We sell painting tools to fence builders, siding crews and small joineries.
They ask for a hand-fed board painting box: a bench-top container of paint through which a board is pushed and comes out coated.

1. Volume: 1,000 a year. It is a middle-priced trade tool, so cost matters, but it must last for years.
2. One pass coats the underside and both long edges over the full length. The top face stays dry. The coat leaves even, and surplus paint runs back into the box.
3. The boards are what timber yards stock: softwood 95 to 160 mm wide, 22 to 30 mm thick and up to 6 m long, about 14 kg at most. Some customers also buy 35 mm boards, which should pass too.
4. One person feeds it by hand, without power. Starting a board takes no more than 80 N. From half way, a trestle or a helper carries the leading end.
5. It works with 4 litres of water-based or oil-based paint, with no opening below the surface.
6. It stands on a 600 mm deep bench and takes up no more than 350 mm across the feed, moving parts included. It is held by 6 mm screws.
7. Empty, it weighs under 7.5 kg.
8. The operator changes board width, and takes out everything that applies paint for washing, without tools.
9. People lean on it: any control on top bears 100 N downward.

We have sheet-metal work, welding, machining and assembly in house. Regular suppliers do castings, plastic moulding, wire and tube forming, springs, woodwork, plating, painting and standard hardware.

# The design

The heaviest board is 160 x 30 mm and 6 m long, about 140 N. The whole of it can balance on one support at the entry. At the exit a trestle shares it, so I take 70 N there. Hold-down adds up to 30 N in either place.

**Paint below, edges above**

The underside is the easy part. A pile roller lies across the entry with its lower side in the paint, and the board turns it. With a standard 38 mm core (41 outside) and 15 mm pile it is 71 mm across. Its axle lies at 51 mm, so the pile's top is at 86.5. I expect a board to sink 3 to 7.5 mm into the pile and run with its underside at 83.5 to 79.

The edges need upright rollers, but these stand well above the paint. Filling up to the board would take 450 x 297 x 82 mm, or 11 litres. Long upright rollers that always dip also lose: turning about an upright axis carries no paint upward. So I use short rollers, 55 mm long, that sit in the paint between boards and rise when a board comes.

The lift is one bent rod that rocks on the paint roller's axle. The operator lays the board on a high bar outside the entry, and the far cross run swings up under both side rollers. A level board turns the frame 22.6 to 25 degrees and raises them 64 to 71 mm. The run stays 11.7 to 0.5 mm below the wood. Weight returns it all, so no return spring stands in the paint.

The higher the paint stands, the further up the edge the dipped pile reaches. Four litres alone would stand 6.6 mm below the fill mark. A hollow filler of 0.9 litre, 248 x 117 x 31 mm, therefore takes up room on the floor under the brush. Paint can pass it on all sides.

The side rollers are 67 mm across, with 13 mm pile. An opening of 161, two rollers and 1 mm to each wall make 297 mm inside, hence a trough 300 wide. Longer pile would widen the box or rub its walls. The roller axles hang from a steel bridge in two slots, each clamped between a knob and a nut. The slots open to one edge, so an axle leaves with its knob on.

Leaning on a knob decides the bridge's thickness. At the slot's opening only a strip 9.25 mm wide is left. With 100 N there the moment is 100 x 108.5 x 178.5 / 287 = 6,750 N·mm. In 4 mm plate that would give 273 MPa, a factor of 1.3 in S355, but only about 1.1 with the hand on the knob's inner rim. I take 5 mm, for 175 MPa.

**Getting under the wheels**

Something must press the board onto the roller, and again near the exit. Wheels set by hand for each thickness would need resetting for every batch. I use two sprung axles with three wheels each, whose ends slide in upright channels. Two springs pull 13 N together at rest, and the wheel set adds about 2.5 N.

The board's nose has to lift this. The axle rests at 134 and the wheels are 66 mm across, so a 30 mm board in 3 mm of pile meets them 20.5 mm under the axle, at 38 degrees. With a friction of 0.3 in the channels the push is 15.5 / (tan 38° - 0.3), about 32 N. A 35 mm board meets them at 28 degrees, for 15.5 / (tan 28° - 0.3) = 67 N. It decides the wheels' size: at 51 mm, on lower axles, it would take about 123 N even at 5 mm of sink. A deeper board needs less. The axle can rise 27 mm before it meets one flange's lip, and that sets the trough's height at 172.5.

A brush across the exit levels the film and wipes the surplus back. Its tips stand level with the paint roller's top and can be set 3 mm down or 10 mm up. Two 7 mm rods carry it from the exit wall. At 50 N each, 86 mm out from the upright leg, the stress is 50 x 86 / 33.7 = 128 MPa.

**Making a thousand**

A moulded tub this size needs a large tool for 1,000 pieces a year. Sheet steel needs none: laser, press brake, two end walls and the filler welded in, powder coat. I take 1.5 mm sheet. The trough alone weighs about 3.9 kg, and 2 mm would add some 1.6 kg with the end walls and the filler, far more than the mass I have in hand. Flanges must be wide enough for the brake's punch.

The filler is a folded tray. Its four corners are welded shut, or paint would reach the vent, and it is welded upside down to the floor all round. A 4 mm vent in the floor beneath it lets its air out in the coating oven, and shows a bad seam in the leak test.

Wheels and roller caps are a different case. Each box has six of each, so small moulds pay; I use PP with even walls, draft and thin ribs. Rails are sawn from aluminium channel, 8.5 mm inside, which guides 8 mm journals and keeps 8 mm square nuts from turning. Axles are turned from free-cutting bar. The frame and brush rods come off a CNC bender, so their bends need straights between them. The upright axles are C45 wire with rolled M6 threads. The brush block is sawn and drilled pine. Steel rods, axles and the bridge are zinc plated.

I buy the pile sleeves, bristle tufts, knobs, O-rings, circlips, screws and nuts. The springs are coiled to order in stainless steel.

Assembly starts with welding, a leak test and coating. Rails, axle seats and spring posts are screwed in next, with nylon washers on the six screws near the paint. Then come the brush, the paint roller with its axle tilted into the rails, the frame hooked over it, and the bridge with its side rollers. The wheel sets go in last, through notches in one flange, and their springs are hooked on.

**What it does, and where it falls short**

- Volume: the processes suit 1,000 a year. Price: not costed, which must be done before release. Years of service: to be tested.
- Underside, even coat, return of the surplus, dry top: to be tested. Only the wheels bear on the top face.
- Edges over the full length: missed on a single board. When its tail leaves the bar, the side rollers can drop with about 285 mm still to pass. A board following at once holds them up, but then they don't dip again. One dip at the fill mark wets 63 ml of pile, and a 0.1 mm film on a 6 m edge takes 18 ml. Whether the pile gives that up evenly is to be tested; if not, the raised rollers need a feed of paint. The bar needs a hand catch that holds the frame at 25 degrees until the tail has passed the side rollers; it costs a movement per board. Still to be worked out are a place for it clear of the widest board, its hold on a frame that the board also presses, and a release within reach of someone feeding a tail.
- Edge height: to be tested. At 4 litres, dipped pile reaches 18.5 to 30 mm up the edge; without the filler it would be only 12 to 23 mm. That leaves up to 11.5 mm of a 30 mm edge, and 16.5 mm of a 35 mm one, to squeezing and wicking. In the deepest pile the side roller's lower end is also 1.3 mm above the board's corner. The box should be kept topped up; at 2 litres dipped pile reaches at most about 13 mm up the edge. With the frame caught, dipped pile would reach 38 + 71 - 83.5 = 25.5 mm or more at 4 litres. That would still leave up to 4.5 mm of a 30 mm edge, and 9.5 mm of a 35 mm one. Where squeezing and wicking don't close this, the paint must stand higher, with a larger filler and higher rail ends and screw holes.
- Boards of 95 to 160 by 22 to 30 mm: met for size. The rollers open from 3 to 161 mm, and the wheels only just touch a 22 mm board at the deepest sink. There it gets no hold-down, and thinner boards may lose it sooner. If a 22 mm board doesn't run true without it, the axles must rest lower.
- Boards of 35 mm: to be tested. The wheels open to 44.5 mm, and the push works out at 15.5 / (tan 28° - 0.3) = 67 N at 3 mm of sink. But the 0.3 is a guess: at 0.35 it would be 85 N, and the board would have to be tilted in, or the wheels lifted by hand.
- Push under 80 N: to be tested with wet pile and brush. I work out about 32 N for a 30 mm board at the entry, and 67 N for a 35 mm one. At the exit this holds only if the bristles give 3 mm. On stiff bristles it would be about 48 N and 142 N. For 35 mm boards the brush must then be set 3 mm down, which brings them back to 67 N. The drag of pile and brush comes on top: above 13 N of it, a 35 mm board needs larger wheels or softer springs.
- 4 litres held, with no opening below the surface: met. With the filler, the mark at the rails' lower ends is 4 litres, and the lowest hole into the wet space is 2 mm above it. That leaves 0.3 litre for the roughly 0.2 that the dipped parts displace. The vent in the floor opens only into the dry filler. Water-based and oil-based paint: both to be tested on the pile, bristles, O-rings and coatings.
- Bench space: met, about 540 of 600 mm with the bar pressed down, and 309 of 350 mm over the screws. Four 6.5 mm floor holes lie outside the wet space.
- Under 7.5 kg: met as modelled, at 7.4 kg or less, of which the filler is about 0.6 kg. That leaves little in hand, so the first box must be weighed.
- No tools: met. Knobs, hooks and O-rings free everything that applies paint.
- 100 N on top: met at the bridge, with a factor of 2.0 for a hand centred on the knob, and about 1.1 x 25 / 16 = 1.7 on the knob's inner rim.

One limit belongs in the instructions. With the brush set low, its rods' feet reach the floor under an overload. Set high they don't, and a whole board with its hold-down would put 85 x 86 / 21.2 = 345 MPa in rods of 6 mm. At 7 mm it is 85 x 86 / 33.7 = 217 MPa, which they bear, but only the clamps' friction then holds the brush up. Their grip, 85 N each with paint on them, is not yet proven; if they slip, the rods need a stop under them. The trestle is still essential.

Still missing from the model that follows, and needed before release: the bar catch.

design.py (build123d, millimetres) builds the pieces and their assembly, and ends with product, the parts list, where each made piece names the folder of its shop programs. Its other words: bodies: what moves as one, the first standing still; joins: how the copies of a body hold; joints: a tree, each at 0 in the pose drawn; after: joints that move first; holds_by: the pair that keeps a setting, or hand, or load; stops: copies that meet at the end of a range; followers: pushed along until they touch; springs: their two ends; order: each copy with the way it comes from, and how far; show: about six seconds of the product at work; comes_out: pulls right out; carries: the load of its use; yearly: how many are made in a year; spec: the ratings, loads, sizes and flows of such a product. Part 1 of 2:

FILE: design.py
"""Board painting box: a board is pushed through toward -y, and is painted underneath and on both edges."""
from math import asin, degrees, hypot, radians, sin, sqrt

from build123d import *


# Trough and end walls
LENGTH, WIDTH, HEIGHT = 490, 300, 172.5
SHEET, BEND_R = 1.5, 1.5
FLANGE, LIP = 13, 6.5  # the flange is widened to admit the brake's punch
NOTCH_W, NOTCH_D = 12, 10  # in the right flange only: the axles tilt out through them
BENCH_X, BENCH_Y, BENCH_D = 118, 238, 6.5
FILLER_L, FILLER_W, FILLER_H, FILLER_Y = 248, 117, 31, -98.5  # takes up 0.9 litres under the brush
VENT_D = 4  # through the floor into the dry filler
WALL_Y, WALL_H, WALL_GAP = 225, 67, 0.35  # wet face, height, gap of each side seam
RIM_L, RIM_W, RIM_CURL_R = 276, 9, 2.5
SHOULDER_H = WALL_H - 4
INSIDE_X = WIDTH / 2 - SHEET

# Rails and their screws
RAIL_Y, RAIL_Z, RAIL_L = 175, 38, 130.5  # the lower end marks a fill of 4 litres
RAIL_W, RAIL_D, RAIL_T = 11.5, 8, 1.5  # the channel takes the axles' journals, and keeps the square nuts from turning
LOW_SCREW_Z = 43
M4, M5, M6 = 4, 5, 6
M4_CLEAR, M5_CLEAR, M6_CLEAR = 4.5, 5.5, 6.6
M5_NUT, M6_NUT = (8, 4), (10, 5.2)  # across flats, height
JAM_NUT = (10, 3)  # locks the nut under the bridge
M4_HEAD, M5_HEAD = (8, 3.1), (9.5, 3.7)  # ISO 7045
RAIL_SCREW_L, ANCHOR_SCREW_L, BRIDGE_SCREW_L = 8, 10, 16  # the paint roller's axle tilts past the short upper screws
SEAL_D, SEAL_BORE, SEAL_T = 10, 5.3, 1  # nylon washers seal the six screws next to the paint
SEAT_L = 12  # a long square nut under each end of the paint roller's axle

# Pile rollers and their caps
CORE_D, CORE_BORE = 41, 38  # standard 38 mm roller core
LONG_PILE, SIDE_PILE = 15, 13
LONG_ROLLER_D, SIDE_ROLLER_D = CORE_D + 2 * LONG_PILE, CORE_D + 2 * SIDE_PILE
LONG_ROLLER_L, SIDE_ROLLER_L = 175, 55
LONG_PILE_R, SIDE_PILE_R = (7, 7), (3, 11)  # lower and upper end; a side roller stays full down to the board's lower corner
CAP_D, CAP_T = 43, 1.8
CAP_SKIRT_L, CAP_GRIP, CAP_KNURLS, CAP_KNURL_H = 9, 0.3, 12, 0.2  # a straight knurl bites into the core
CAP_DISH_D, CAP_DISH_H, CAP_RIBS, CAP_RIB_T = 28, 5, 4, 1
CAP_HUB_L, CAP_HUB_SINK = 8, 2  # the hub lies sunk in the dish
LONG_CAP_BORE, SIDE_CAP_BORE = 10.3, 6.3

# Axles, and the board's way between them
AXLE_D, AXLE_L, AXLE_CHAMFER = 10, 292.5, 0.5
JOURNAL_D, JOURNAL_R, SHOULDER_CHAMFER = 8, 0.4, 0.3  # both ends are turned down to run in the rails
PRESS_SHOULDER_X = 139
BOARD_W, BOARD_T = 160, 30  # the largest board
ON_NUT = (M5_NUT[0] + JOURNAL_D) / 2  # from a screw up to the axle that lies on its nut
ROLLER_Z = LOW_SCREW_Z + ON_NUT
PILE_TOP = ROLLER_Z + LONG_ROLLER_D / 2
PILE_SINK = 3  # a board presses at least this far into the pile, and at most half way
BOARD_Z = PILE_TOP - PILE_SINK  # the board's underside
WEDGE = 20.5
PRESS_Z = BOARD_Z + BOARD_T + WEDGE
TOP_SCREW_Z = PRESS_Z - ON_NUT
PRESS_LIFT = HEIGHT - LIP - AXLE_D / 2 - PRESS_Z
CLIP_GROOVE_D, CLIP_GROOVE_W, CLIP_T = 9.6, 1.1, 1  # DIN 471, 10 x 1
HOOK_GROOVE_D, HOOK_GROOVE_W = 8, 1.5  # seat of a spring's hook
TUBE_D, TUBE_T = 12, 0.8
END_PLAY = 0.2

# Pressure wheels
WHEEL_D, WHEEL_W, WHEEL_PITCH = 66, 20, 37
WHEEL_CROWN, WHEEL_EDGE_R, WHEEL_RIM, WHEEL_WEB = 0.8, 1.2, 2.8, 2.2
HUB_D, HUB_L, WHEEL_BORE = 16, 26, 10.3
WHEEL_RIBS, RIB_T, RIB_H = 6, 1.2, 6
DRAFT, ROOT_R = 1, 0.7
SPACER_D, SPACER_T = 16, 2.7
SPACER_L = WHEEL_PITCH - HUB_L - 2 * END_PLAY
PRESS_TUBE_L = 60
PRESS_TUBE_X = WHEEL_PITCH + HUB_L / 2 + END_PLAY
PRESS_CLIP_X = PRESS_TUBE_X + PRESS_TUBE_L + END_PLAY

# Extension springs
SPRING_X, SPRING_D, SPRING_WIRE = 133.5, 11, 1
SPRING_COILS, SPRING_FREE = 20, 83.5  # wound open; each pulls 6.5 N at rest and 12 N on the thickest board
SPRING_SPAN = PRESS_Z - LOW_SCREW_Z
POST_D, POST_NECK_D, POST_HEAD = 7.8, 5, 1.5  # a nut with a grooved nose for the spring's lower hook
POST_THREAD, POST_DRILL_D, POST_DRILL_L = 8.8, 4.2, 10
POST_GROOVE = INSIDE_X - RAIL_T - SPRING_X
POST_L = POST_GROOVE + HOOK_GROOVE_W / 2 + POST_HEAD
SPRING_L = SPRING_SPAN + (HOOK_GROOVE_D + POST_NECK_D) / 2 + SPRING_WIRE  # over the axle and under the post
ANCHOR_Y = 201  # the entry springs slant past the paint roller's axle
ANCHOR_Z = PRESS_Z - sqrt(SPRING_SPAN**2 - (ANCHOR_Y - RAIL_Y)**2)

# Lifting frame: an S-bend in each side hooks over the paint roller's axle, outside its shoulders
ROD_D, ROD_R = 6, 9
FRAME_X, FRAME_PLAY = 122, 0.4
FRAME_GAP = 0.5  # closed by a butt weld, whose bead is left off
SADDLE_R, SADDLE_LEG = (JOURNAL_D + FRAME_PLAY + ROD_D) / 2, 6
RUN_Y, RUN_Z = 17, SHEET + ROD_D / 2  # the low run rests on the floor
BAR_Y, BAR_Z = 264, 120  # a board sunk half way into the pile still clears the run, and leaves the side rollers free of their stop nuts
KNEE_Z, ELBOW_Z = 37, 112
RUN_GAP = 2  # from the run at its stop up to the top of the pile
ROLLER_SHOULDER_X = FRAME_X - ROD_D / 2
ROLLER_TUBE_X = LONG_ROLLER_L / 2 + CAP_T - CAP_HUB_SINK + END_PLAY
ROLLER_TUBE_L = ROLLER_SHOULDER_X - END_PLAY - ROLLER_TUBE_X

# Bridge and side roller axles
BRIDGE_L, BRIDGE_W, BRIDGE_R = WIDTH, 25, 8
BRIDGE_T = 5
BRIDGE_SCREW_X = (WIDTH - FLANGE) / 2
RIVET_HOLE, RIVET_HEAD, RIVET_L = 6, (9, 1), 10  # M4 blind rivet nuts in the flanges
RIVET_NECK, RIVET_THREAD = 4.7, 4.5
BRIDGE_Z = HEIGHT + RIVET_HEAD[1]
BRIDGE_TOP = BRIDGE_Z + BRIDGE_T
SLOT_IN, SLOT_W, SLOT_R = 32, 6.5, 1.5
SLOT_OUT = INSIDE_X - 1 - (SIDE_ROLLER_D - M6) / 2  # a little short, to stop the pile 1 off the wall
SIDE_X = 73
UPRIGHT_D, UPRIGHT_L, UPRIGHT_THREAD = 5.4, 186.5, 52.5  # M6 rolled on 5.4 wire
UPRIGHT_TOP = BRIDGE_TOP + 12
RING_BORE, RING_CORD = 4, 2  # an O-ring keeps the roller on its axle, and is rolled off by hand
RING_GROOVE_W, RING_LAND = 2.4, 1.6
RING_AT = UPRIGHT_L - RING_LAND - RING_GROOVE_W / 2
SIDE_ROLLER_Z = RUN_Z + ROD_D / 2 + CAP_T + SIDE_ROLLER_L / 2
SIDE_LIFT = PILE_TOP - RUN_GAP - RUN_Z - ROD_D / 2
STOP_NUT_Z = SIDE_ROLLER_Z + SIDE_ROLLER_L / 2 + CAP_T - CAP_HUB_SINK + SIDE_LIFT

# Knobs
KNOB_D, KNOB_H, KNOB_HUB_D, KNOB_HUB_H = 38, 25, 16, 14
KNOB_FLUTE_R, KNOB_FLUTE_AT, KNOB_TIP_R = 18, 28.5, 1.5
INSERT_D, INSERT_L, INSERT_THREAD = 9, 16, 15  # M6 bush
BRIDGE_KNOB_TURN, BRUSH_KNOB_TURN = -26, 50

# Brush and its holders
BLOCK_L, BLOCK_W, BLOCK_H = 230, 24, 28
TUFTS, TUFT_PITCH, TUFT_ROW = 16, 14, 10  # the back row has one more than the front row
TUFT_D, TUFT_DEPTH, TUFT_SPREAD = 6.2, 8, 12
TUFT_H = 20
BLOCK_Y, BLOCK_Z = -136, PILE_TOP - TUFT_H - BLOCK_H / 2
TUFT_HOLE = 6
HOLDER_D = 7
HOLDER_X, HOLDER_DEPTH, HOLDER_HOLE = 75, 16, 6.8  # a tight blind hole
PIN_D, PIN_L, PIN_HEAD, PIN_PILOT, PIN_HOLE, PIN_AT = 3, 20, 6, 2, 3.3, 6  # a wood screw through each holder's end
PIN_Y = HOLDER_DEPTH - PIN_AT - BLOCK_W / 2
HOLDER_NOSE_Y, HOLDER_HEEL_Y = -186, -161
BRUSH_DROP = 3  # to the floor, which also catches the holders under an overload
HAIRPIN_R, HAIRPIN_Z, HAIRPIN_LEG = 6.75, 57.5, 17  # slides on the clamp bolt
CLAMP_X, CLAMP_Z, BOLT_L = HOLDER_X - HAIRPIN_R, 52.5, 20
BRUSH_LIFT = HAIRPIN_LEG - (HAIRPIN_Z - CLAMP_Z) - 1.75  # until the eye's lower end meets the corners of the bolt's neck

BASE = (Align.CENTER, Align.CENTER, Align.MIN)
TOP = (Align.CENTER, Align.CENTER, Align.MAX)
SIDES = (-1, 1)
RAIL_YS = (-RAIL_Y, RAIL_Y)  # exit, entry
RAIL_PLACES = [(s, y) for y in RAIL_YS for s in SIDES]
SIDE_HOLES = [(y, z) for y in RAIL_YS for z in (LOW_SCREW_Z, TOP_SCREW_Z)] + [(ANCHOR_Y, ANCHOR_Z)]
TUFT_PLACES = [((i - (n - 1) / 2) * TUFT_PITCH, s * TUFT_ROW / 2) for s, n in ((-1, TUFTS - 1), (1, TUFTS)) for i in range(n)]


def make_trough():
    side, lip, top = (WIDTH - SHEET) / 2, WIDTH / 2 - FLANGE + SHEET / 2, HEIGHT - SHEET / 2
    half = [(side, SHEET / 2), (side, top), (lip, top), (lip, HEIGHT - LIP)]
    with BuildPart() as trough:
        with BuildSketch(Plane.XZ):
            with BuildLine():
                FilletPolyline([(-x, z) for x, z in reversed(half)] + half, radius=BEND_R + SHEET / 2)
            trace(line_width=SHEET)
        extrude(amount=LENGTH / 2, both=True)
        with Locations((WIDTH / 2 - FLANGE, 0, HEIGHT)), GridLocations(0, 2 * RAIL_Y, 1, 2):
            Box(2 * NOTCH_D, NOTCH_W, LIP, align=TOP, mode=Mode.SUBTRACT)
        with GridLocations(2 * BENCH_X, 2 * BENCH_Y, 2, 2):
            Hole(BENCH_D / 2, SHEET)
        with Locations((0, FILLER_Y, 0)):
            Hole(VENT_D / 2, SHEET)
        with Locations((0, 0, HEIGHT)), GridLocations(2 * BRIDGE_SCREW_X, 0, 2, 1):
            Hole(RIVET_HOLE / 2, SHEET)
        with BuildSketch(Plane.YZ), Locations(SIDE_HOLES):
            Circle(M5_CLEAR / 2)
        extrude(amount=WIDTH / 2, both=True, mode=Mode.SUBTRACT)
    return trough.part


def make_entry_wall():
    """The wet face lies on y = 0, and the rim turns outward, to -y."""
    top, curl = WALL_H - SHEET / 2, RIM_CURL_R + SHEET / 2
    edge = SHEET / 2 - RIM_W
    with BuildPart() as wall:
        with BuildSketch(Plane.XZ) as plate:
            with Locations((0, SHEET)):
                Rectangle(2 * (INSIDE_X - WALL_GAP), SHOULDER_H - SHEET, align=(Align.CENTER, Align.MIN))
            fillet(plate.vertices().group_by(Axis.Y)[0], BEND_R)
        extrude(amount=SHEET)
        with BuildSketch(Plane.YZ):
            with BuildLine():
                FilletPolyline((-SHEET / 2, SHOULDER_H), (-SHEET / 2, top), (edge + curl, top), radius=BEND_R + SHEET / 2)
                CenterArc((edge + curl, top - curl), curl, 90, 90)
            trace(line_width=SHEET)
        extrude(amount=RIM_L / 2, both=True)
    return wall.part


def make_exit_wall():
    with BuildPart() as wall:
        add(make_entry_wall())
        with Locations(*[Plane.XZ * Pos(s * CLAMP_X, CLAMP_Z) for s in SIDES]):
            Hole(M6_CLEAR / 2, SHEET)
    return wall.part


def make_filler():
    """A folded tray, upside down; its rim is welded to the floor all round."""
    with BuildPart() as filler:
        Box(FILLER_L, FILLER_W, FILLER_H, align=BASE)
        fillet(filler.faces().sort_by(Axis.Z)[-1].edges(), BEND_R + SHEET)
        Box(FILLER_L - 2 * SHEET, FILLER_W - 2 * SHEET, FILLER_H - SHEET, align=BASE, mode=Mode.SUBTRACT)
        fillet(filler.faces().filter_by(Axis.Z).sort_by(Axis.Z)[-2].edges(), BEND_R)
    return filler.part


def make_rail():
    """A channel, its back on y = 0, open to +y."""
    with BuildPart() as rail:
        with BuildSketch():
            Rectangle(RAIL_W, RAIL_D, align=(Align.CENTER, Align.MIN))
            with Locations((0, RAIL_T)):
                Rectangle(RAIL_W - 2 * RAIL_T, RAIL_D, align=(Align.CENTER, Align.MIN), mode=Mode.SUBTRACT)
        extrude(amount=RAIL_L)
        with Locations(*[Plane.XZ * Pos(0, z - RAIL_Z) for z in (LOW_SCREW_Z, TOP_SCREW_Z)]):
            Hole(M5_CLEAR / 2, RAIL_T)
    return rail.part


def stepped_axle(shoulder, grooves=()):
    """A journal at both ends, and grooves, each as (inner flank from the middle, width, diameter)."""
    with BuildPart() as axle:
        with BuildSketch(Plane.XZ) as half:
            Rectangle(JOURNAL_D / 2, AXLE_L, align=(Align.MIN, Align.CENTER))
            chamfer(half.vertices().group_by(Axis.X)[-1], AXLE_CHAMFER)
            Rectangle(AXLE_D / 2, 2 * shoulder, align=(Align.MIN, Align.CENTER))
            fillet([v for v in half.vertices().group_by(Axis.X)[-2] if round(abs(v.Y)) == shoulder], JOURNAL_R)
            chamfer(half.vertices().group_by(Axis.X)[-1], SHOULDER_CHAMFER)
            for at, width, d in grooves:
                with Locations([(d / 2, s * (at + width / 2)) for s in SIDES]):
                    Rectangle(AXLE_D, width, align=(Align.MIN, Align.CENTER), mode=Mode.SUBTRACT)
        revolve(axis=Axis.Z)
    return axle.part


PRESS_GROOVES = [(SPRING_X - HOOK_GROOVE_W / 2, HOOK_GROOVE_W, HOOK_GROOVE_D), (PRESS_CLIP_X, CLIP_GROOVE_W, CLIP_GROOVE_D)]


def make_pressure_axle():
    return stepped_axle(PRESS_SHOULDER_X, PRESS_GROOVES)


def make_roller_axle():
    return stepped_axle(ROLLER_SHOULDER_X)


def tube(d, wall, length):
    with BuildPart() as piece:
        with BuildSketch():
            Circle(d / 2)
            Circle(d / 2 - wall, mode=Mode.SUBTRACT)
        extrude(amount=length)
    return piece.part


def make_wheel_sleeve():
    return tube(TUBE_D, TUBE_T, PRESS_TUBE_L)


def make_roller_sleeve():
    return tube(TUBE_D, TUBE_T, ROLLER_TUBE_L)


def make_wheel_spacer():
    return tube(SPACER_D, SPACER_T, SPACER_L)


def make_spring():
    return tube(SPRING_D, SPRING_WIRE, SPRING_L)


def make_wheel():
    lean = sin(radians(DRAFT))
    r, rim, hub, bore = WHEEL_D / 2, WHEEL_D / 2 - WHEEL_RIM, HUB_D / 2, WHEEL_BORE / 2
    face, end, web = WHEEL_W / 2, HUB_L / 2, WHEEL_WEB / 2
    with BuildPart() as wheel:
        with BuildSketch(Plane.XZ) as half:
            with BuildLine():
                Polyline((r, 0), (bore, 0), (bore + end * lean / 2, end), (hub - end * lean, end), (hub, web),
                         (rim - face * lean, web), (rim, face), (r - WHEEL_CROWN, face))
                TangentArc((r, 0), (r - WHEEL_CROWN, face), tangent=(-lean, 1))
            make_face()
            fillet(half.vertices().group_by(Axis.Y)[-2].sort_by(Axis.X)[-1], WHEEL_EDGE_R)
            fillet(half.vertices().group_by(Axis.Y)[1], ROOT_R)
        revolve(axis=Axis.Z)
        with BuildSketch(), PolarLocations((hub + rim) / 2, WHEEL_RIBS):
            Rectangle(rim - hub + 2, RIB_T)
        extrude(amount=RIB_H, taper=DRAFT)
        mirror(about=Plane.XY)
    return wheel.part


def cap(bore):
    """The flange's underside lies on z = 0; the skirt below it is pressed into the roller's core."""
    skirt, hub = (CORE_BORE + CAP_GRIP) / 2, bore / 2 + CAP_T
    floor, hub_top, hub_end = CAP_T - CAP_DISH_H, CAP_T - CAP_HUB_SINK, CAP_T - CAP_HUB_SINK - CAP_HUB_L
    dish, slope, lean, lead, knurl_r = CAP_DISH_D / 2, 1, 0.07, 2, 0.6
    with BuildPart() as piece:
        with BuildSketch(Plane.XZ) as half:
            with BuildLine():
                Polyline((bore / 2, floor - CAP_T / 2), (bore / 2 + lean, hub_top), (hub - lean, hub_top), (hub, floor),
                         (dish - slope, floor), (dish, CAP_T), (CAP_D / 2 - lean / 2, CAP_T), (CAP_D / 2, 0), (skirt, 0),
                         (skirt - lean, lead - CAP_SKIRT_L), (skirt - 0.5, -CAP_SKIRT_L),
                         (skirt - CAP_T + 2 * lean, -CAP_SKIRT_L), (skirt - CAP_T, 0), (dish + CAP_T - 0.4, 0),
                         (dish + CAP_T - 0.4 - slope, floor - CAP_T), (hub, floor - CAP_T), (hub - lean, hub_end),
                         (bore / 2 + lean, hub_end), close=True)
            make_face()
            fillet([v for v in half.vertices() if floor - CAP_T - lean < v.Y < lean and hub - lean / 2 < v.X < skirt - lean], ROOT_R)
        revolve(axis=Axis.Z)
        with BuildSketch(Plane.XY.offset(floor)), PolarLocations((hub + dish) / 2, CAP_RIBS):
            Rectangle(dish - hub + 1, CAP_RIB_T)
        extrude(amount=CAP_DISH_H / 2, taper=DRAFT)
        with PolarLocations(skirt + CAP_KNURL_H - knurl_r, CAP_KNURLS, start_angle=180 / CAP_KNURLS):
            Cone(knurl_r - 2 * lean, knurl_r, CAP_SKIRT_L - lead - 1, align=TOP)
    return piece.part


def make_long_roller_cap():
    return cap(LONG_CAP_BORE)


def make_side_roller_cap():
    return cap(SIDE_CAP_BORE)


def pile_sleeve(d, length, radii):
    with BuildPart() as sleeve:
        Cylinder(d / 2, length)
        for end, radius in zip((0, -1), radii):
            fillet(sleeve.edges().filter_by(GeomType.CIRCLE).sort_by(Axis.Z)[end], radius)
        Hole(CORE_D / 2)
    return sleeve.part


def make_long_roller():
    return pile_sleeve(LONG_ROLLER_D, LONG_ROLLER_L, LONG_PILE_R)


def make_side_roller():
    return pile_sleeve(SIDE_ROLLER_D, SIDE_ROLLER_L, SIDE_PILE_R)


def make_long_core():
    return tube(CORE_D, (CORE_D - CORE_BORE) / 2, LONG_ROLLER_L)


def make_side_core():
    return tube(CORE_D, (CORE_D - CORE_BORE) / 2, SIDE_ROLLER_L)


def bent_rod(path, d):
    with BuildPart() as rod:
        with BuildSketch(Plane(path @ 0, z_dir=path % 0)):
            Circle(d / 2)
        sweep(path=path)
    return rod.part


def frame_path():
    """One loop, its ends butted in the middle of the low run; the pivot is the x axis."""
    x, r, leg = FRAME_X, SADDLE_R, -SADDLE_LEG
    run, bar = (RUN_Y - RAIL_Y, RUN_Z - ROLLER_Z), (BAR_Y - RAIL_Y, BAR_Z - ROLLER_Z)
    with BuildLine() as path:
        FilletPolyline((FRAME_GAP / 2, *run), (x, *run), (x, -r, KNEE_Z - ROLLER_Z), (x, -r, 0), radius=ROD_R)
        ThreePointArc((x, -r, 0), (x, 0, r), (x, r, 0))
        Line((x, r, 0), (x, r, leg))
        ThreePointArc((x, r, leg), (x, 2 * r, leg - r), (x, 3 * r, leg))
        FilletPolyline((x, 3 * r, leg), (x, 3 * r, ELBOW_Z - ROLLER_Z), (x, *bar), (0, *bar), radius=ROD_R)
        mirror(about=Plane.YZ)
    return path.wire()


def make_lifting_frame():
    return bent_rod(frame_path(), ROD_D)


def holder_path(side):
    """From the brush down to the floor, and up the exit wall to a hairpin round the clamp bolt, which is the y axis."""
    x, y, top = side * HAIRPIN_R, HOLDER_D / 2, HAIRPIN_Z - CLAMP_Z
    low, foot = top - HAIRPIN_LEG, SHEET + HOLDER_D / 2 + BRUSH_DROP
    corners = [(BLOCK_Y - BLOCK_W / 2 + HOLDER_DEPTH, BLOCK_Z), (HOLDER_NOSE_Y, BLOCK_Z), (HOLDER_HEEL_Y, foot),
               (y - WALL_Y, foot), (y - WALL_Y, HAIRPIN_Z)]
    with BuildLine() as path:
        FilletPolyline([(x, v + WALL_Y, z - CLAMP_Z) for v, z in corners], radius=ROD_R)
        ThreePointArc((x, y, top), (0, y, top + HAIRPIN_R), (-x, y, top))
        Line((-x, y, top), (-x, y, low))
        TangentArc((-x, y, low), (0, y, low - HAIRPIN_R), tangent=(0, 0, -1))
    return path.wire()

def holder(side):
    path = holder_path(side)
    with BuildPart() as rod:
        add(bent_rod(path, HOLDER_D))
        with Locations(path @ 0 - Vector(0, PIN_AT, 0)):
            Hole(PIN_HOLE / 2, HOLDER_D)
    return rod.part


def make_left_holder():
    return holder(-1)


def make_right_holder():
    return holder(1)


def make_bridge():
    with BuildPart() as bridge:
        with BuildSketch() as bar:
            RectangleRounded(BRIDGE_L, BRIDGE_W, BRIDGE_R)
            with GridLocations(SLOT_IN + SLOT_OUT, 0, 2, 1):
                Rectangle(SLOT_OUT - SLOT_IN, SLOT_W, mode=Mode.SUBTRACT)
            with Locations([(s * (SLOT_IN + SLOT_W / 2), 0) for s in SIDES]):  # the slots open to the far edge
                Rectangle(SLOT_W, BRIDGE_W, align=(Align.CENTER, Align.MIN), mode=Mode.SUBTRACT)
            fillet([v for v in bar.vertices() if round(abs(v.X)) in (SLOT_IN, SLOT_OUT)], SLOT_R)
            with GridLocations(2 * BRIDGE_SCREW_X, 0, 2, 1):
                Circle(M4_CLEAR / 2, mode=Mode.SUBTRACT)
        extrude(amount=BRIDGE_T)
    return bridge.part


def make_upright_axle():
    with BuildPart() as axle:
        Cylinder(UPRIGHT_D / 2, UPRIGHT_L, align=TOP)
        Cylinder(M6 / 2, UPRIGHT_THREAD, align=TOP)
        ends = axle.edges().filter_by(GeomType.CIRCLE).sort_by(Axis.Z)
        chamfer([ends[0], ends[-1]], AXLE_CHAMFER)
        with BuildSketch(Plane.XY.offset(-RING_AT)):
            Circle(UPRIGHT_D)
            Circle(RING_BORE / 2, mode=Mode.SUBTRACT)
        extrude(amount=RING_GROOVE_W / 2, both=True, mode=Mode.SUBTRACT)
    return axle.part


def make_o_ring():
    with BuildPart() as ring:
        Torus((RING_BORE + RING_CORD) / 2, RING_CORD / 2)
    return ring.part


def make_brush_block():
    with BuildPart() as block:
        Box(BLOCK_L, BLOCK_W, BLOCK_H)
        with Locations((0, 0, BLOCK_H / 2)), Locations(TUFT_PLACES):
            Hole(TUFT_HOLE / 2, TUFT_DEPTH)
        with Locations(*[Plane.XZ.offset(BLOCK_W / 2) * Pos(s * HOLDER_X, 0) for s in SIDES]):
            Hole(HOLDER_HOLE / 2, HOLDER_DEPTH)
        with Locations(*[Location((s * HOLDER_X, PIN_Y, -BLOCK_H / 2), (180, 0, 0)) for s in SIDES]):
            CounterSinkHole(PIN_PILOT / 2, PIN_HEAD / 2, PIN_L + 1, 90)
    return block.part

def make_tuft():
    with BuildPart() as tuft:
        Cone(TUFT_D / 2, TUFT_SPREAD / 2, TUFT_H, align=BASE)
        Cylinder(TUFT_D / 2, TUFT_DEPTH, align=TOP)
    return tuft.part


def make_knob():
    with BuildPart() as knob:
        with BuildSketch(Plane.XY.offset(KNOB_HUB_H)) as cross:
            Circle(KNOB_D / 2)
            with PolarLocations(KNOB_FLUTE_AT, 4, start_angle=45):
                Circle(KNOB_FLUTE_R, mode=Mode.SUBTRACT)
            fillet(cross.vertices(), KNOB_TIP_R)
        extrude(amount=KNOB_H - KNOB_HUB_H)
        fillet(knob.faces().sort_by(Axis.Z)[-1].edges(), 1)
        Cylinder(KNOB_HUB_D / 2, KNOB_HUB_H, align=BASE)
        Cylinder(INSERT_D / 2, INSERT_L, align=BASE, mode=Mode.SUBTRACT)
    return knob.part


def make_knob_insert():
    with BuildPart() as insert:
        Cylinder(INSERT_D / 2, INSERT_L, align=BASE)
        Cylinder(M6 / 2, INSERT_THREAD, align=BASE, mode=Mode.SUBTRACT)
    return insert.part


def pan_screw(d, length, head):
    head_d, head_h = head
    with BuildPart() as screw:
        Cylinder(d / 2, length, align=TOP)
        chamfer(screw.edges().sort_by(Axis.Z)[0], 0.12 * d)
        Cylinder(head_d / 2, head_h, align=BASE)
        fillet(screw.edges().sort_by(Axis.Z)[-1], 0.6 * head_h)
        with BuildSketch(Plane.XY.offset(head_h)):  # cross recess
            Rectangle(d, 1)
            Rectangle(1, d)
        extrude(amount=-head_h / 2, mode=Mode.SUBTRACT)
    return screw.part


def make_rail_screw():
    return pan_screw(M5, RAIL_SCREW_L, M5_HEAD)


def make_anchor_screw():
    return pan_screw(M5, ANCHOR_SCREW_L, M5_HEAD)


def make_bridge_screw():
    return pan_screw(M4, BRIDGE_SCREW_L, M4_HEAD)


def make_rivet_nut():
    # it swells to fill its hole; the collar that folds under the flange is left off
    head_d, head_h = RIVET_HEAD
    with BuildPart() as piece:
        Cylinder(head_d / 2, head_h, align=BASE)
        Cylinder(RIVET_HOLE / 2, RIVET_L, align=TOP)
        Hole(M4 / 2)
        with Locations((0, 0, RIVET_THREAD - RIVET_L)):
            Cylinder(RIVET_NECK / 2, RIVET_L, align=BASE, mode=Mode.SUBTRACT)
    return piece.part


def make_brush_screw():
    with BuildPart() as screw:
        with BuildSketch(Plane.XZ):
            Polygon((0, 0), (0, -PIN_L), (0.1, -PIN_L), (PIN_D / 2, 3.6 - PIN_L), (PIN_D / 2, -1.5), (PIN_HEAD / 2, 0), align=None)
        revolve(axis=Axis.Z)
    return screw.part


def make_sealing_washer():
    return tube(SEAL_D, (SEAL_D - SEAL_BORE) / 2, SEAL_T)


def make_spring_post():
    """Its square foot lies on z = 0, and its nose points down."""
    with BuildPart() as post:
        Box(M5_NUT[0], M5_NUT[0], M5_NUT[1], align=TOP)
        Cylinder(POST_D / 2, POST_L, align=TOP)
        with BuildSketch(Plane.XY.offset(-POST_GROOVE)):
            Circle(POST_D)
            Circle(POST_NECK_D / 2, mode=Mode.SUBTRACT)
        extrude(amount=HOOK_GROOVE_W / 2, both=True, mode=Mode.SUBTRACT)
        Hole(POST_DRILL_D / 2, POST_DRILL_L)
        Hole(M5 / 2, POST_THREAD)
    return post.part


def nut(d, flats, height, corners=6):
    with BuildPart() as piece:
        with BuildSketch():
            RegularPolygon(flats / 2, corners, major_radius=False, rotation=180 / corners - 90)
            Circle(d / 2, mode=Mode.SUBTRACT)
        extrude(amount=height)
    return piece.part


def make_m5_nut():
    return nut(M5, *M5_NUT, corners=4)


def make_axle_seat():
    return nut(M5, M5_NUT[0], SEAT_L, corners=4)


def make_m6_nut():
    return nut(M6, *M6_NUT)


def make_jam_nut():
    return nut(M6, *JAM_NUT)


def make_stop_nut():
    with BuildPart() as piece:
        add(make_m6_nut())
        with Locations((0, 0, M6_NUT[1])):
            Cone(4.7, 4, 1.8, align=BASE)  # collar of the nylon ring
        Hole(M6 / 2)
    return piece.part


def make_clamp_bolt():
    """DIN 603, M6 x 20: its square neck lies between the hairpin's legs and can't turn."""
    with BuildPart() as bolt:
        with BuildSketch(Plane.XZ):
            with BuildLine():
                Polyline((0, 3.5), (0, -BOLT_L), (2.4, -BOLT_L), (3, 0.6 - BOLT_L), (3, -5), (2.7, -5), (2.7, 0), (8, 0))
                TangentArc((0, 3.5), (8, 0), tangent=(1, 0))
            make_face()
        revolve(axis=Axis.Z)
        Box(M6, M6, 4, align=TOP)
    return bolt.part


def make_circlip():
    with BuildPart() as ring:
        with BuildSketch():
            with Locations((0, 0.35)):
                Circle(6.25)
            Rectangle(8.4, 7.6, align=(Align.CENTER, Align.MAX))
            Circle(CLIP_GROOVE_D / 2, mode=Mode.SUBTRACT)
            Rectangle(2.4, AXLE_D, align=(Align.CENTER, Align.MAX), mode=Mode.SUBTRACT)
            with Locations((-2.7, -6), (2.7, -6)):
                Circle(0.75, mode=Mode.SUBTRACT)
        extrude(amount=CLIP_T)
    return ring.part


def across(side, x, y, z):
    """A place x from the middle on one side, its z axis pointing outward and its y axis up."""
    return Plane((side * x, y, z), x_dir=(0, side, 0), z_dir=(side, 0, 0)).location


def spring_ends(side, y):
    """The exit posts stand in the rails, the entry posts on the bare wall."""
    post = (side * SPRING_X, y, LOW_SCREW_Z) if y < 0 else (side * (SPRING_X + RAIL_T), ANCHOR_Y, ANCHOR_Z)
    return Vector(post), Vector(side * SPRING_X, y, PRESS_Z)


def spring_place(side, y):
    low, high = spring_ends(side, y)
    way = (high - low).normalized()
    return Plane(low - way * (POST_NECK_D + SPRING_WIRE) / 2, x_dir=Vector(1, 0, 0).cross(way), z_dir=way).location


if __name__ == "__main__":
    rail, spring, wheel, spacer = make_rail(), make_spring(), make_wheel(), make_wheel_spacer()
    rail_screw, anchor_screw, bridge_screw, brush_screw = make_rail_screw(), make_anchor_screw(), make_bridge_screw(), make_brush_screw()
    washer, post, seat, rivet_nut = make_sealing_washer(), make_spring_post(), make_axle_seat(), make_rivet_nut()
    m5_nut, m6_nut, jam_nut, stop_nut = make_m5_nut(), make_m6_nut(), make_jam_nut(), make_stop_nut()
    circlip, clamp_bolt, side_core = make_circlip(), make_clamp_bolt(), make_side_core()
    pressure_axle, wheel_sleeve, roller_sleeve = make_pressure_axle(), make_wheel_sleeve(), make_roller_sleeve()
    long_cap, side_cap, side_roller = make_long_roller_cap(), make_side_roller_cap(), make_side_roller()
    ring, upright, tuft, knob, insert = make_o_ring(), make_upright_axle(), make_tuft(), make_knob(), make_knob_insert()
    high = [(s, y, TOP_SCREW_Z) for s, y in RAIL_PLACES]
    low_exit, low_entry = ([(s, y, LOW_SCREW_Z) for s in SIDES] for y in RAIL_YS)
    anchors = [(s, ANCHOR_Y, ANCHOR_Z) for s in SIDES]
    knobs = [Location((s * SIDE_X, 0, BRIDGE_TOP), BRIDGE_KNOB_TURN) for s in SIDES]
    knobs += [Location((s * CLAMP_X, -WALL_Y - SHEET, CLAMP_Z), (90, 0, BRUSH_KNOB_TURN)) for s in SIDES]
    assembly = Compound(children=[
        Location((0, 0, 0)) * make_trough(),  # Trough-1
        Location((0, -WALL_Y, 0)) * make_exit_wall(),  # Exit wall-1
        Location((0, WALL_Y, 0), 180) * make_entry_wall(),  # Entry wall-1
        Location((0, FILLER_Y, SHEET)) * make_filler(),  # Filler-1
        *[Location((s * INSIDE_X, y, RAIL_Z), s * 90) * rail for s, y in RAIL_PLACES],  # Rail
        *[across(s, WIDTH / 2, y, z) * rail_screw for s, y, z in high],  # Rail screw
        *[across(s, WIDTH / 2 + SEAL_T, y, z) * anchor_screw for s, y, z in low_entry + low_exit + anchors],  # Anchor screw
        *[across(s, WIDTH / 2, y, z) * washer for s, y, z in low_entry + low_exit + anchors],  # Sealing washer
        *[across(s, INSIDE_X - RAIL_T - M5_NUT[1], y, z) * m5_nut for s, y, z in high],  # M5 nut
        *[across(s, INSIDE_X - RAIL_T - SEAT_L, y, z) * seat for s, y, z in low_entry],  # Axle seat
        *[across(s, INSIDE_X - RAIL_T, y, z) * post for s, y, z in low_exit],  # Spring post
        *[across(s, INSIDE_X, y, z) * post for s, y, z in anchors],  # Spring post
        *[across(1, 0, y, PRESS_Z) * pressure_axle for y in RAIL_YS],  # Pressure axle
        *[across(1, i * WHEEL_PITCH, y, PRESS_Z) * wheel for y in RAIL_YS for i in (-1, 0, 1)],  # Wheel
        *[across(s, (WHEEL_PITCH - SPACER_L) / 2, y, PRESS_Z) * spacer for s, y in RAIL_PLACES],  # Wheel spacer
        *[across(s, PRESS_TUBE_X, y, PRESS_Z) * wheel_sleeve for s, y in RAIL_PLACES],  # Wheel sleeve
        *[across(s, PRESS_CLIP_X, y, PRESS_Z) * circlip for s, y in RAIL_PLACES],  # Circlip
        *[spring_place(s, y) * spring for s, y in RAIL_PLACES],  # Spring
        across(1, 0, RAIL_Y, ROLLER_Z) * make_roller_axle(),  # Roller axle-1
        across(1, 0, RAIL_Y, ROLLER_Z) * make_long_roller(),  # Long roller-1
        across(1, -LONG_ROLLER_L / 2, RAIL_Y, ROLLER_Z) * make_long_core(),  # Long core-1
        *[across(s, LONG_ROLLER_L / 2, RAIL_Y, ROLLER_Z) * long_cap for s in SIDES],  # Long roller cap
        *[across(s, ROLLER_TUBE_X, RAIL_Y, ROLLER_Z) * roller_sleeve for s in SIDES],  # Roller sleeve
        Location((0, RAIL_Y, ROLLER_Z)) * make_lifting_frame(),  # Lifting frame-1
        Location((0, 0, BRIDGE_Z)) * make_bridge(),  # Bridge-1
        *[Location((s * BRIDGE_SCREW_X, 0, BRIDGE_TOP)) * bridge_screw for s in SIDES],  # Bridge screw
        *[Location((s * BRIDGE_SCREW_X, 0, HEIGHT)) * rivet_nut for s in SIDES],  # Rivet nut
        *[Location((s * SIDE_X, 0, UPRIGHT_TOP)) * upright for s in SIDES],  # Upright axle
        *[Location((s * SIDE_X, 0, UPRIGHT_TOP - RING_AT)) * ring for s in SIDES],  # O-ring
        *[Location((s * SIDE_X, 0, BRIDGE_Z - M6_NUT[1])) * m6_nut for s in SIDES],  # M6 nut
        *[Location((s * SIDE_X, 0, BRIDGE_Z - M6_NUT[1] - JAM_NUT[1])) * jam_nut for s in SIDES],  # Jam nut
        *[Location((s * SIDE_X, 0, STOP_NUT_Z)) * stop_nut for s in SIDES],  # Stop nut
        *[Location((s * SIDE_X, 0, SIDE_ROLLER_Z)) * side_roller for s in SIDES],  # Side roller
        *[Location((s * SIDE_X, 0, SIDE_ROLLER_Z - SIDE_ROLLER_L / 2)) * side_core for s in SIDES],  # Side core
        *[Location((s * SIDE_X, 0, SIDE_ROLLER_Z), (a, 0, 0)) * Pos(Z=SIDE_ROLLER_L / 2) * side_cap for a in (0, 180) for s in SIDES],  # Side roller cap
        *[place * knob for place in knobs],  # Knob
        *[place * insert for place in knobs],  # Knob insert
        Location((0, BLOCK_Y, BLOCK_Z)) * make_brush_block(),  # Brush block-1
        *[Location((x, BLOCK_Y + y, BLOCK_Z + BLOCK_H / 2)) * tuft for x, y in TUFT_PLACES],  # Tuft
        Location((-CLAMP_X, -WALL_Y, CLAMP_Z)) * make_left_holder(),  # Left holder-1
        Location((CLAMP_X, -WALL_Y, CLAMP_Z)) * make_right_holder(),  # Right holder-1
        *[Location((s * HOLDER_X, BLOCK_Y + PIN_Y, BLOCK_Z - BLOCK_H / 2), (180, 0, 0)) * brush_screw for s in SIDES],  # Brush screw
        *[Location((s * CLAMP_X, HOLDER_D - WALL_Y, CLAMP_Z), (-90, 0, 0)) * clamp_bolt for s in SIDES],  # Clamp bolt
    ])


def copies(name, *numbers):
    return [f"{name}-{n}" for n in numbers]


def put(names, way, travel):
    return {"put": names, "from": way, "travel": travel}


def from_sides(name, left, right, travel, outside=1):
    """Two steps: copies that come in along x, from outside (1) or from the middle (-1)."""
    return [put(copies(name, *left), [-outside, 0, 0], travel), put(copies(name, *right), [outside, 0, 0], travel)]


X, Y, Z, DOWN = [1, 0, 0], [0, 1, 0], [0, 0, 1], [0, 0, -1]
HANDS = [(1, "left", -1), (2, "right", 1)]
ENDS = [(1, "exit", -RAIL_Y), (2, "entry", RAIL_Y)]
ALL_TUFTS = copies("Tuft", *range(1, len(TUFT_PLACES) + 1))
KNOB_NAME = "four-lobed knob 38, M6 threaded bush"
LONG_SLEEVE, SIDE_SLEEVE = (f"paint roller sleeve {length} long, core {CORE_BORE}, polyester pile {pile}"
                            for length, pile in ((LONG_ROLLER_L, LONG_PILE), (SIDE_ROLLER_L, SIDE_PILE)))
BOARD_N, WHEELS_N, PUSH_N, HAND_N = 140, 30, 50, 100  # a board of 160 x 30 x 6000, one wheel set on it, a firm push to feed it, a hand
SLACK = 180  # half a turn frees a knob
KNOB_OFF = 360 * (BOLT_L - HOLDER_D - SHEET)
WIDEN, NARROW = SLOT_OUT - M6 / 2 - SIDE_X, SLOT_IN + M6 / 2 - SIDE_X
ON_BOARD = (BOARD_W + SIDE_ROLLER_D) / 2 - 2 - SIDE_X  # the pile is pressed 2 against the widest board
RUN_R, RUN_DROP = hypot(RAIL_Y - RUN_Y, ROLLER_Z - RUN_Z), ROLLER_Z - RUN_Z
FRAME_SWING = degrees(asin(RUN_DROP / RUN_R) + asin((SIDE_LIFT - RUN_DROP) / RUN_R))
BAR_R = hypot(BAR_Y - RAIL_Y, BAR_Z - ROLLER_Z)
BOARD_SWING = degrees(asin((BAR_Z - ROLLER_Z) / BAR_R) - asin((BOARD_Z - ROD_D / 2 - ROLLER_Z) / BAR_R))  # under a level board
BOARD_LIFT = WHEEL_D / 2 - WEDGE  # of the wheels, on the thickest board


def wheel_set(n):
    left, right = [2 * n - 1], [2 * n]
    return [{"put": [f"Pressure axle-{n}"]}, put([f"Wheel-{3 * n - 1}"], X, 170),
            *from_sides("Wheel spacer", left, right, 150), *from_sides("Wheel", [3 * n - 2], [3 * n], 130),
            *from_sides("Wheel sleeve", left, right, 105), *from_sides("Circlip", left, right, 45)]


def tilted_in(group, y, z, angle, rise):
    """An axle's left end dips under the closed flange into its rail, and its right end then swings down into the other."""
    return {"put": [group], "turn": {"at": [-AXLE_L / 2, y, z + JOURNAL_D / 2], "axis": [0, -1, 0], "angle": angle},
            "path": [[0, 0, 3], [12, 0, 0], [0, 0, rise]]}


product = {
    "name": "Board painting box",
    "yearly": 1000,
    "pieces": {
        "Trough": {"folder": "trough", "material": "mild steel S235", "finish": "black paint"},
        "Exit wall": {"folder": "exit_wall", "material": "mild steel S235", "finish": "black paint"},
        "Entry wall": {"folder": "entry_wall", "material": "mild steel S235", "finish": "black paint"},
        "Filler": {"folder": "filler", "material": "mild steel S235", "finish": "black paint"},
        "Rail": {"folder": "rail", "material": "aluminium 6063-T6", "finish": "black paint"},
        "Pressure axle": {"folder": "pressure_axle", "material": "free-cutting steel 11SMnPb30", "finish": "zinc steel"},
        "Roller axle": {"folder": "roller_axle", "material": "free-cutting steel 11SMnPb30", "finish": "zinc steel"},
        "Wheel": {"folder": "wheel", "material": "PP", "finish": "black plastic"},
        "Wheel spacer": {"folder": "wheel_spacer", "material": "PP", "finish": "black plastic"},
        "Wheel sleeve": {"folder": "wheel_sleeve", "material": "mild steel S235", "finish": "zinc steel"},
        "Roller sleeve": {"folder": "roller_sleeve", "material": "mild steel S235", "finish": "zinc steel"},
        "Spring": {"folder": "spring", "material": "stainless steel 304", "finish": "stainless steel"},
        "Spring post": {"folder": "spring_post", "material": "free-cutting steel 11SMnPb30", "finish": "zinc steel"},
        "Axle seat": {"folder": "axle_seat", "material": "free-cutting steel 11SMnPb30", "finish": "zinc steel"},
        "Long roller cap": {"folder": "long_roller_cap", "material": "PP", "finish": "black plastic"},
        "Side roller cap": {"folder": "side_roller_cap", "material": "PP", "finish": "black plastic"},
        "Lifting frame": {"folder": "lifting_frame", "material": "structural steel S355", "finish": "zinc steel"},
        "Bridge": {"folder": "bridge", "material": "structural steel S355", "finish": "zinc steel"},
        "Upright axle": {"folder": "upright_axle", "material": "steel C45", "finish": "zinc steel"},
        "Brush block": {"folder": "brush_block", "material": "pine", "finish": "pine"},
        "Left holder": {"folder": "left_holder", "material": "bolt steel 23MnB4", "finish": "zinc steel"},
        "Right holder": {"folder": "right_holder", "material": "bolt steel 23MnB4", "finish": "zinc steel"},
        "Long roller": {"bought": LONG_SLEEVE, "material": "felt", "finish": "#f5a070 felt", "grams": 35},
        "Long core": {"bought": LONG_SLEEVE, "material": "PP", "finish": "grey plastic", "grams": 30},
        "Side roller": {"bought": SIDE_SLEEVE, "material": "felt", "finish": "#f5a070 felt", "grams": 11},
        "Side core": {"bought": SIDE_SLEEVE, "material": "PP", "finish": "grey plastic", "grams": 9},
        "Tuft": {"bought": f"bristle tuft {TUFT_HOLE} x {TUFT_DEPTH + TUFT_H}, PP filament, with staple", "material": "PP", "finish": "white plastic", "grams": 0.6},
        "Knob": {"bought": KNOB_NAME, "material": "PA6-GF30", "finish": "black plastic", "grams": 13},
        "Knob insert": {"bought": KNOB_NAME, "material": "zinc steel", "finish": "zinc steel", "grams": 4,
                        "threads": [{"male": False, "d": M6, "pitch": 1, "from": [0, 0, 0], "to": [0, 0, INSERT_THREAD]}]},

        "Clamp bolt": {"bought": "carriage bolt M6 x 20, DIN 603, class 4.6, zinc plated", "material": "zinc steel", "finish": "zinc steel",
                       "grams": 6.9, "threads": [{"male": True, "d": M6, "pitch": 1, "from": [0, 0, -BOLT_L], "to": [0, 0, -5]}]},
        "Circlip": {"bought": "shaft circlip DIN 471 10 x 1, groove 9.6 x 1.1", "material": "spring steel", "finish": "zinc steel", "grams": 0.4},
        "Rail screw": {"bought": f"ISO7045 M5x{RAIL_SCREW_L}"},
        "Anchor screw": {"bought": f"ISO7045 M5x{ANCHOR_SCREW_L}"},
        "Bridge screw": {"bought": f"ISO7045 M4x{BRIDGE_SCREW_L}"},
        "Rivet nut": {"bought": "blind rivet nut M4, flat head, sheet 0.5-3, steel", "material": "zinc steel", "finish": "zinc steel", "grams": 1.4,
                      "threads": [{"male": False, "d": M4, "pitch": 0.7, "from": [0, 0, RIVET_THREAD - RIVET_L], "to": [0, 0, -RIVET_L]}]},
        "O-ring": {"bought": f"ORING {RING_BORE}x{RING_CORD}"},
        "Brush screw": {"bought": f"WOOD {PIN_D}x{PIN_L}"},
        "Sealing washer": {"bought": "NYLON M5"},
        "M5 nut": {"bought": "square nut M5, DIN 557, zinc plated", "material": "zinc steel", "finish": "zinc steel", "grams": 1.4,
                   "threads": [{"male": False, "d": M5, "pitch": 0.8, "from": [0, 0, 0], "to": [0, 0, M5_NUT[1]]}]},
        "M6 nut": {"bought": "ISO4032 M6"},
        "Jam nut": {"bought": "ISO4035 M6"},
        "Stop nut": {"bought": "ISO7040 M6"},
    },
    "bodies": {
        "box": ["Trough-1"],
        "frame": ["Lifting frame-1"],
        "long roller": ["Long roller-1", "Long core-1", *copies("Long roller cap", 1, 2)],
        "brush": ["Brush block-1", "Left holder-1", "Right holder-1", *copies("Brush screw", 1, 2), *ALL_TUFTS],
        **{f"{end} axle": [f"Pressure axle-{n}"] + [c for name in ("Wheel spacer", "Wheel sleeve", "Circlip") for c in copies(name, 2 * n - 1, 2 * n)]
           for n, end, y in ENDS},
        **{f"wheel {n}": [f"Wheel-{n}"] for n in range(1, 7)},
        **{f"{hand} upright": [f"Upright axle-{n}", f"M6 nut-{n}", f"Jam nut-{n}", f"Stop nut-{n}", f"O-ring-{n}"] for n, hand, s in HANDS},
        **{f"{hand} roller": [f"Side roller-{n}", f"Side core-{n}", *copies("Side roller cap", n, n + 2)] for n, hand, s in HANDS},
        **{f"{hand} clamp bolt": [f"Clamp bolt-{n}"] for n, hand, s in HANDS},
        **{f"{hand} brush knob": [f"Knob-{n + 2}", f"Knob insert-{n + 2}"] for n, hand, s in HANDS},
        **{f"{hand} bridge knob": [f"Knob-{n}", f"Knob insert-{n}"] for n, hand, s in HANDS},
    },
    "joins": [
        ["Exit wall-1", "Trough-1", "weld"], ["Entry wall-1", "Trough-1", "weld"], ["Filler-1", "Trough-1", "weld"],  # continuous TIG seams
        *[[c, "Trough-1", "crimp"] for c in copies("Rivet nut", 1, 2)],
        *[["Roller axle-1", c, "rests"] for c in copies("Axle seat", 1, 2)],
        *[[f"Circlip-{n}", axle, "snap"] for n, axle in enumerate(copies("Pressure axle", 1, 1, 2, 2), 1)],
        *[[c, "Long core-1", "press"] for c in copies("Long roller cap", 1, 2)],
        *[[c, f"Side core-{n}", "press"] for n in (1, 2) for c in copies("Side roller cap", n, n + 2)],
        *[[c, "Brush block-1", "press"] for c in ("Left holder-1", "Right holder-1")],
        *[[c, "Brush block-1", "press"] for c in ALL_TUFTS],  # each is held by its own staple, driven into the hole's floor
    ],

    "joints": [
        {"name": "frame", "type": "hinge", "on": "box", "moves": "frame", "at": [0, RAIL_Y, ROLLER_Z], "axis": [-1, 0, 0],
         "range": [0, FRAME_SWING], "holds_by": "load"},
        {"name": "long roller", "type": "hinge", "on": "box", "moves": "long roller", "at": [0, RAIL_Y, ROLLER_Z], "axis": X},
        # each end of a pressure axle rises by itself, so that it can also tilt with the board
        *[{"name": f"{end} lift", "type": "turn-slide", "on": "box", "moves": f"{end} axle", "at": [0, y, PRESS_Z], "axis": Z,
           "about": X, "range": {"slide": [0, PRESS_LIFT]}} for n, end, y in ENDS],
        *[{"name": f"wheel {3 * n - 1 + i}", "type": "hinge", "on": f"{end} axle", "moves": f"wheel {3 * n - 1 + i}",
           "at": [i * WHEEL_PITCH, y, PRESS_Z], "axis": [-1, 0, 0]} for n, end, y in ENDS for i in (-1, 0, 1)],
        *[{"name": f"{hand} width", "type": "slide", "on": "box", "moves": f"{hand} upright", "at": [s * SIDE_X, 0, BRIDGE_Z], "axis": [s, 0, 0],
           "range": [NARROW, WIDEN], "after": {f"{hand} bridge knob": SLACK}, "holds_by": [f"Knob-{n}", "Bridge-1"]} for n, hand, s in HANDS],
        *[{"name": f"{hand} bridge knob", "type": "screw", "on": f"{hand} upright", "moves": f"{hand} bridge knob",
           "at": [s * SIDE_X, 0, BRIDGE_TOP], "axis": Z, "pitch": 1, "range": [0, 360 * (UPRIGHT_TOP - BRIDGE_TOP)], "comes_out": True}
          for n, hand, s in HANDS],
        *[{"name": f"{hand} roller", "type": "turn-slide", "on": f"{hand} upright", "moves": f"{hand} roller",
           "at": [s * SIDE_X, 0, SIDE_ROLLER_Z], "axis": Z, "range": {"slide": [0, SIDE_LIFT]}} for n, hand, s in HANDS],
        # once its knob is right off, a clamp bolt is drawn on out of the eye and lifted away past the brush
        *[{"name": f"{hand} clamp", "type": "slide", "on": "box", "moves": f"{hand} clamp bolt", "at": [s * CLAMP_X, -WALL_Y, CLAMP_Z], "axis": Y,
           "range": [0, KNOB_OFF / 360], "after": {f"{hand} brush knob": KNOB_OFF}} for n, hand, s in HANDS],
        *[{"name": f"{hand} brush knob", "type": "screw", "on": f"{hand} clamp bolt", "moves": f"{hand} brush knob",
           "at": [s * CLAMP_X, -WALL_Y, CLAMP_Z], "axis": [0, -1, 0], "pitch": 1, "range": [0, KNOB_OFF], "comes_out": True} for n, hand, s in HANDS],
        {"name": "brush height", "type": "slide", "on": "box", "moves": "brush", "at": [0, HOLDER_D / 2 - WALL_Y, CLAMP_Z], "axis": Z,
         "range": [-BRUSH_DROP, BRUSH_LIFT], "after": {"left brush knob": SLACK, "right brush knob": SLACK},
         "holds_by": ["Clamp bolt-1", "Left holder-1"]},
    ],
    "stops": [
        {"joint": "frame", "at": 0, "between": ["Lifting frame-1", "Trough-1"]},
        {"joint": "brush height", "at": BRUSH_LIFT, "between": ["Left holder-1", "Clamp bolt-1"]},
        {"joint": "brush height", "at": -BRUSH_DROP, "between": ["Left holder-1", "Trough-1"]},
        *[{"joint": f"{end} lift.slide", "at": 0, "between": [f"Pressure axle-{n}", f"M5 nut-{2 * n}"]} for n, end, y in ENDS],
        *[{"joint": f"{hand} roller.slide", "at": SIDE_LIFT, "between": [f"Side roller cap-{n}", f"Stop nut-{n}"]} for n, hand, s in HANDS],
        *[{"joint": f"{end} lift.slide", "at": PRESS_LIFT, "between": [f"Pressure axle-{n}", "Trough-1"]} for n, end, y in ENDS],
        *[{"joint": f"{hand} width", "at": at, "between": [f"Upright axle-{n}", "Bridge-1"]} for n, hand, s in HANDS for at in (NARROW, WIDEN)],
    ],
    "followers": [{"joint": f"{hand} roller.slide", "between": [f"Side roller cap-{n + 2}", "Lifting frame-1"], "toward": -1} for n, hand, s in HANDS],
    "springs": [{"copy": f"Spring-{n}", "from": ["box", list(spring_ends(s, y)[0])], "to": ["exit axle" if y < 0 else "entry axle", list(spring_ends(s, y)[1])]}
                for n, (s, y) in enumerate(RAIL_PLACES, 1)],
    "order": [
        {"put": ["Trough-1"]}, put(["Filler-1"], Z, 180), put(["Exit wall-1"], [0, -1, 0], 30), put(["Entry wall-1"], Y, 30),
        {"put": copies("Rail", 1, 3), "path": [[0, 0, -6], [30, 0, 0]]}, {"put": copies("Rail", 2, 4), "path": [[0, 0, -6], [-30, 0, 0]]},
        *from_sides("Sealing washer", [1, 3, 5], [2, 4, 6], 10),
        *from_sides("Anchor screw", [1, 3, 5], [2, 4, 6], 20), *from_sides("Axle seat", [1], [2], 20, -1),
        *from_sides("Spring post", [1, 3], [2, 4], 20, -1), *from_sides("Rail screw", [1, 3], [2, 4], 20),
        *from_sides("M5 nut", [1, 3], [2, 4], 20, -1), put(copies("Rivet nut", 1, 2), Z, 15),
        {"group": "brush", "steps": [{"put": ["Brush block-1"]}, put(ALL_TUFTS[:TUFTS - 1], Z, 40), put(ALL_TUFTS[TUFTS - 1:], Z, 40),
                                     put(["Left holder-1", "Right holder-1"], [0, -1, 0], 25), put(copies("Brush screw", 1, 2), DOWN, 25)]},
        put(["@brush"], Z, 180), put(copies("Clamp bolt", 1, 2), Y, 22),
        *[put([f"Knob-{n}", f"Knob insert-{n}"], [0, -1, 0], 25) for n in (3, 4)],
        # the paint roller and the frame go in and come out by hand, with all rail screws in place
        {"group": "long roller", "steps": [{"put": ["Long roller-1", "Long core-1"]}, *from_sides("Long roller cap", [1], [2], 20),
                                           put(["Roller axle-1"], X, 300), *from_sides("Roller sleeve", [1], [2], 65)]},
        tilted_in("@long roller", RAIL_Y, ROLLER_Z, 25, 140), put(["Lifting frame-1"], Z, 180),
        *[{"group": f"{hand} roller", "steps": [{"put": [f"Side roller-{n}", f"Side core-{n}"]}, put([f"Side roller cap-{n}"], Z, 20),
                                                put([f"Side roller cap-{n + 2}"], DOWN, 20)]} for n, hand, s in HANDS],
        *[{"group": f"{hand} upright", "steps": [{"put": [f"Upright axle-{n}"]}, put([f"Stop nut-{n}"], Z, 55), put([f"Jam nut-{n}"], Z, 30),
                                                 put([f"M6 nut-{n}"], Z, 30), put([f"@{hand} roller"], DOWN, 70),
                                                 put([f"O-ring-{n}"], DOWN, 10)]} for n, hand, s in HANDS],
        {"group": "bridge", "steps": [{"put": ["Bridge-1"]}, put(["@left upright"], DOWN, 25), put(["@right upright"], DOWN, 25),
                                      *[put([f"Knob-{n}", f"Knob insert-{n}"], Z, 20) for n in (1, 2)]]},
        put(["@bridge"], Z, 180), put(copies("Bridge screw", 1, 2), Z, 20),
        *[{"group": f"{end} wheels", "steps": wheel_set(n)} for n, end, y in ENDS],
        *[tilted_in(f"@{end} wheels", y, PRESS_Z, 10, 60) for n, end, y in ENDS],
        put(copies("Spring", 1, 2), Y, 25), put(copies("Spring", 3, 4), Y, 25),  # stretched, and hooked into their grooves
    ],
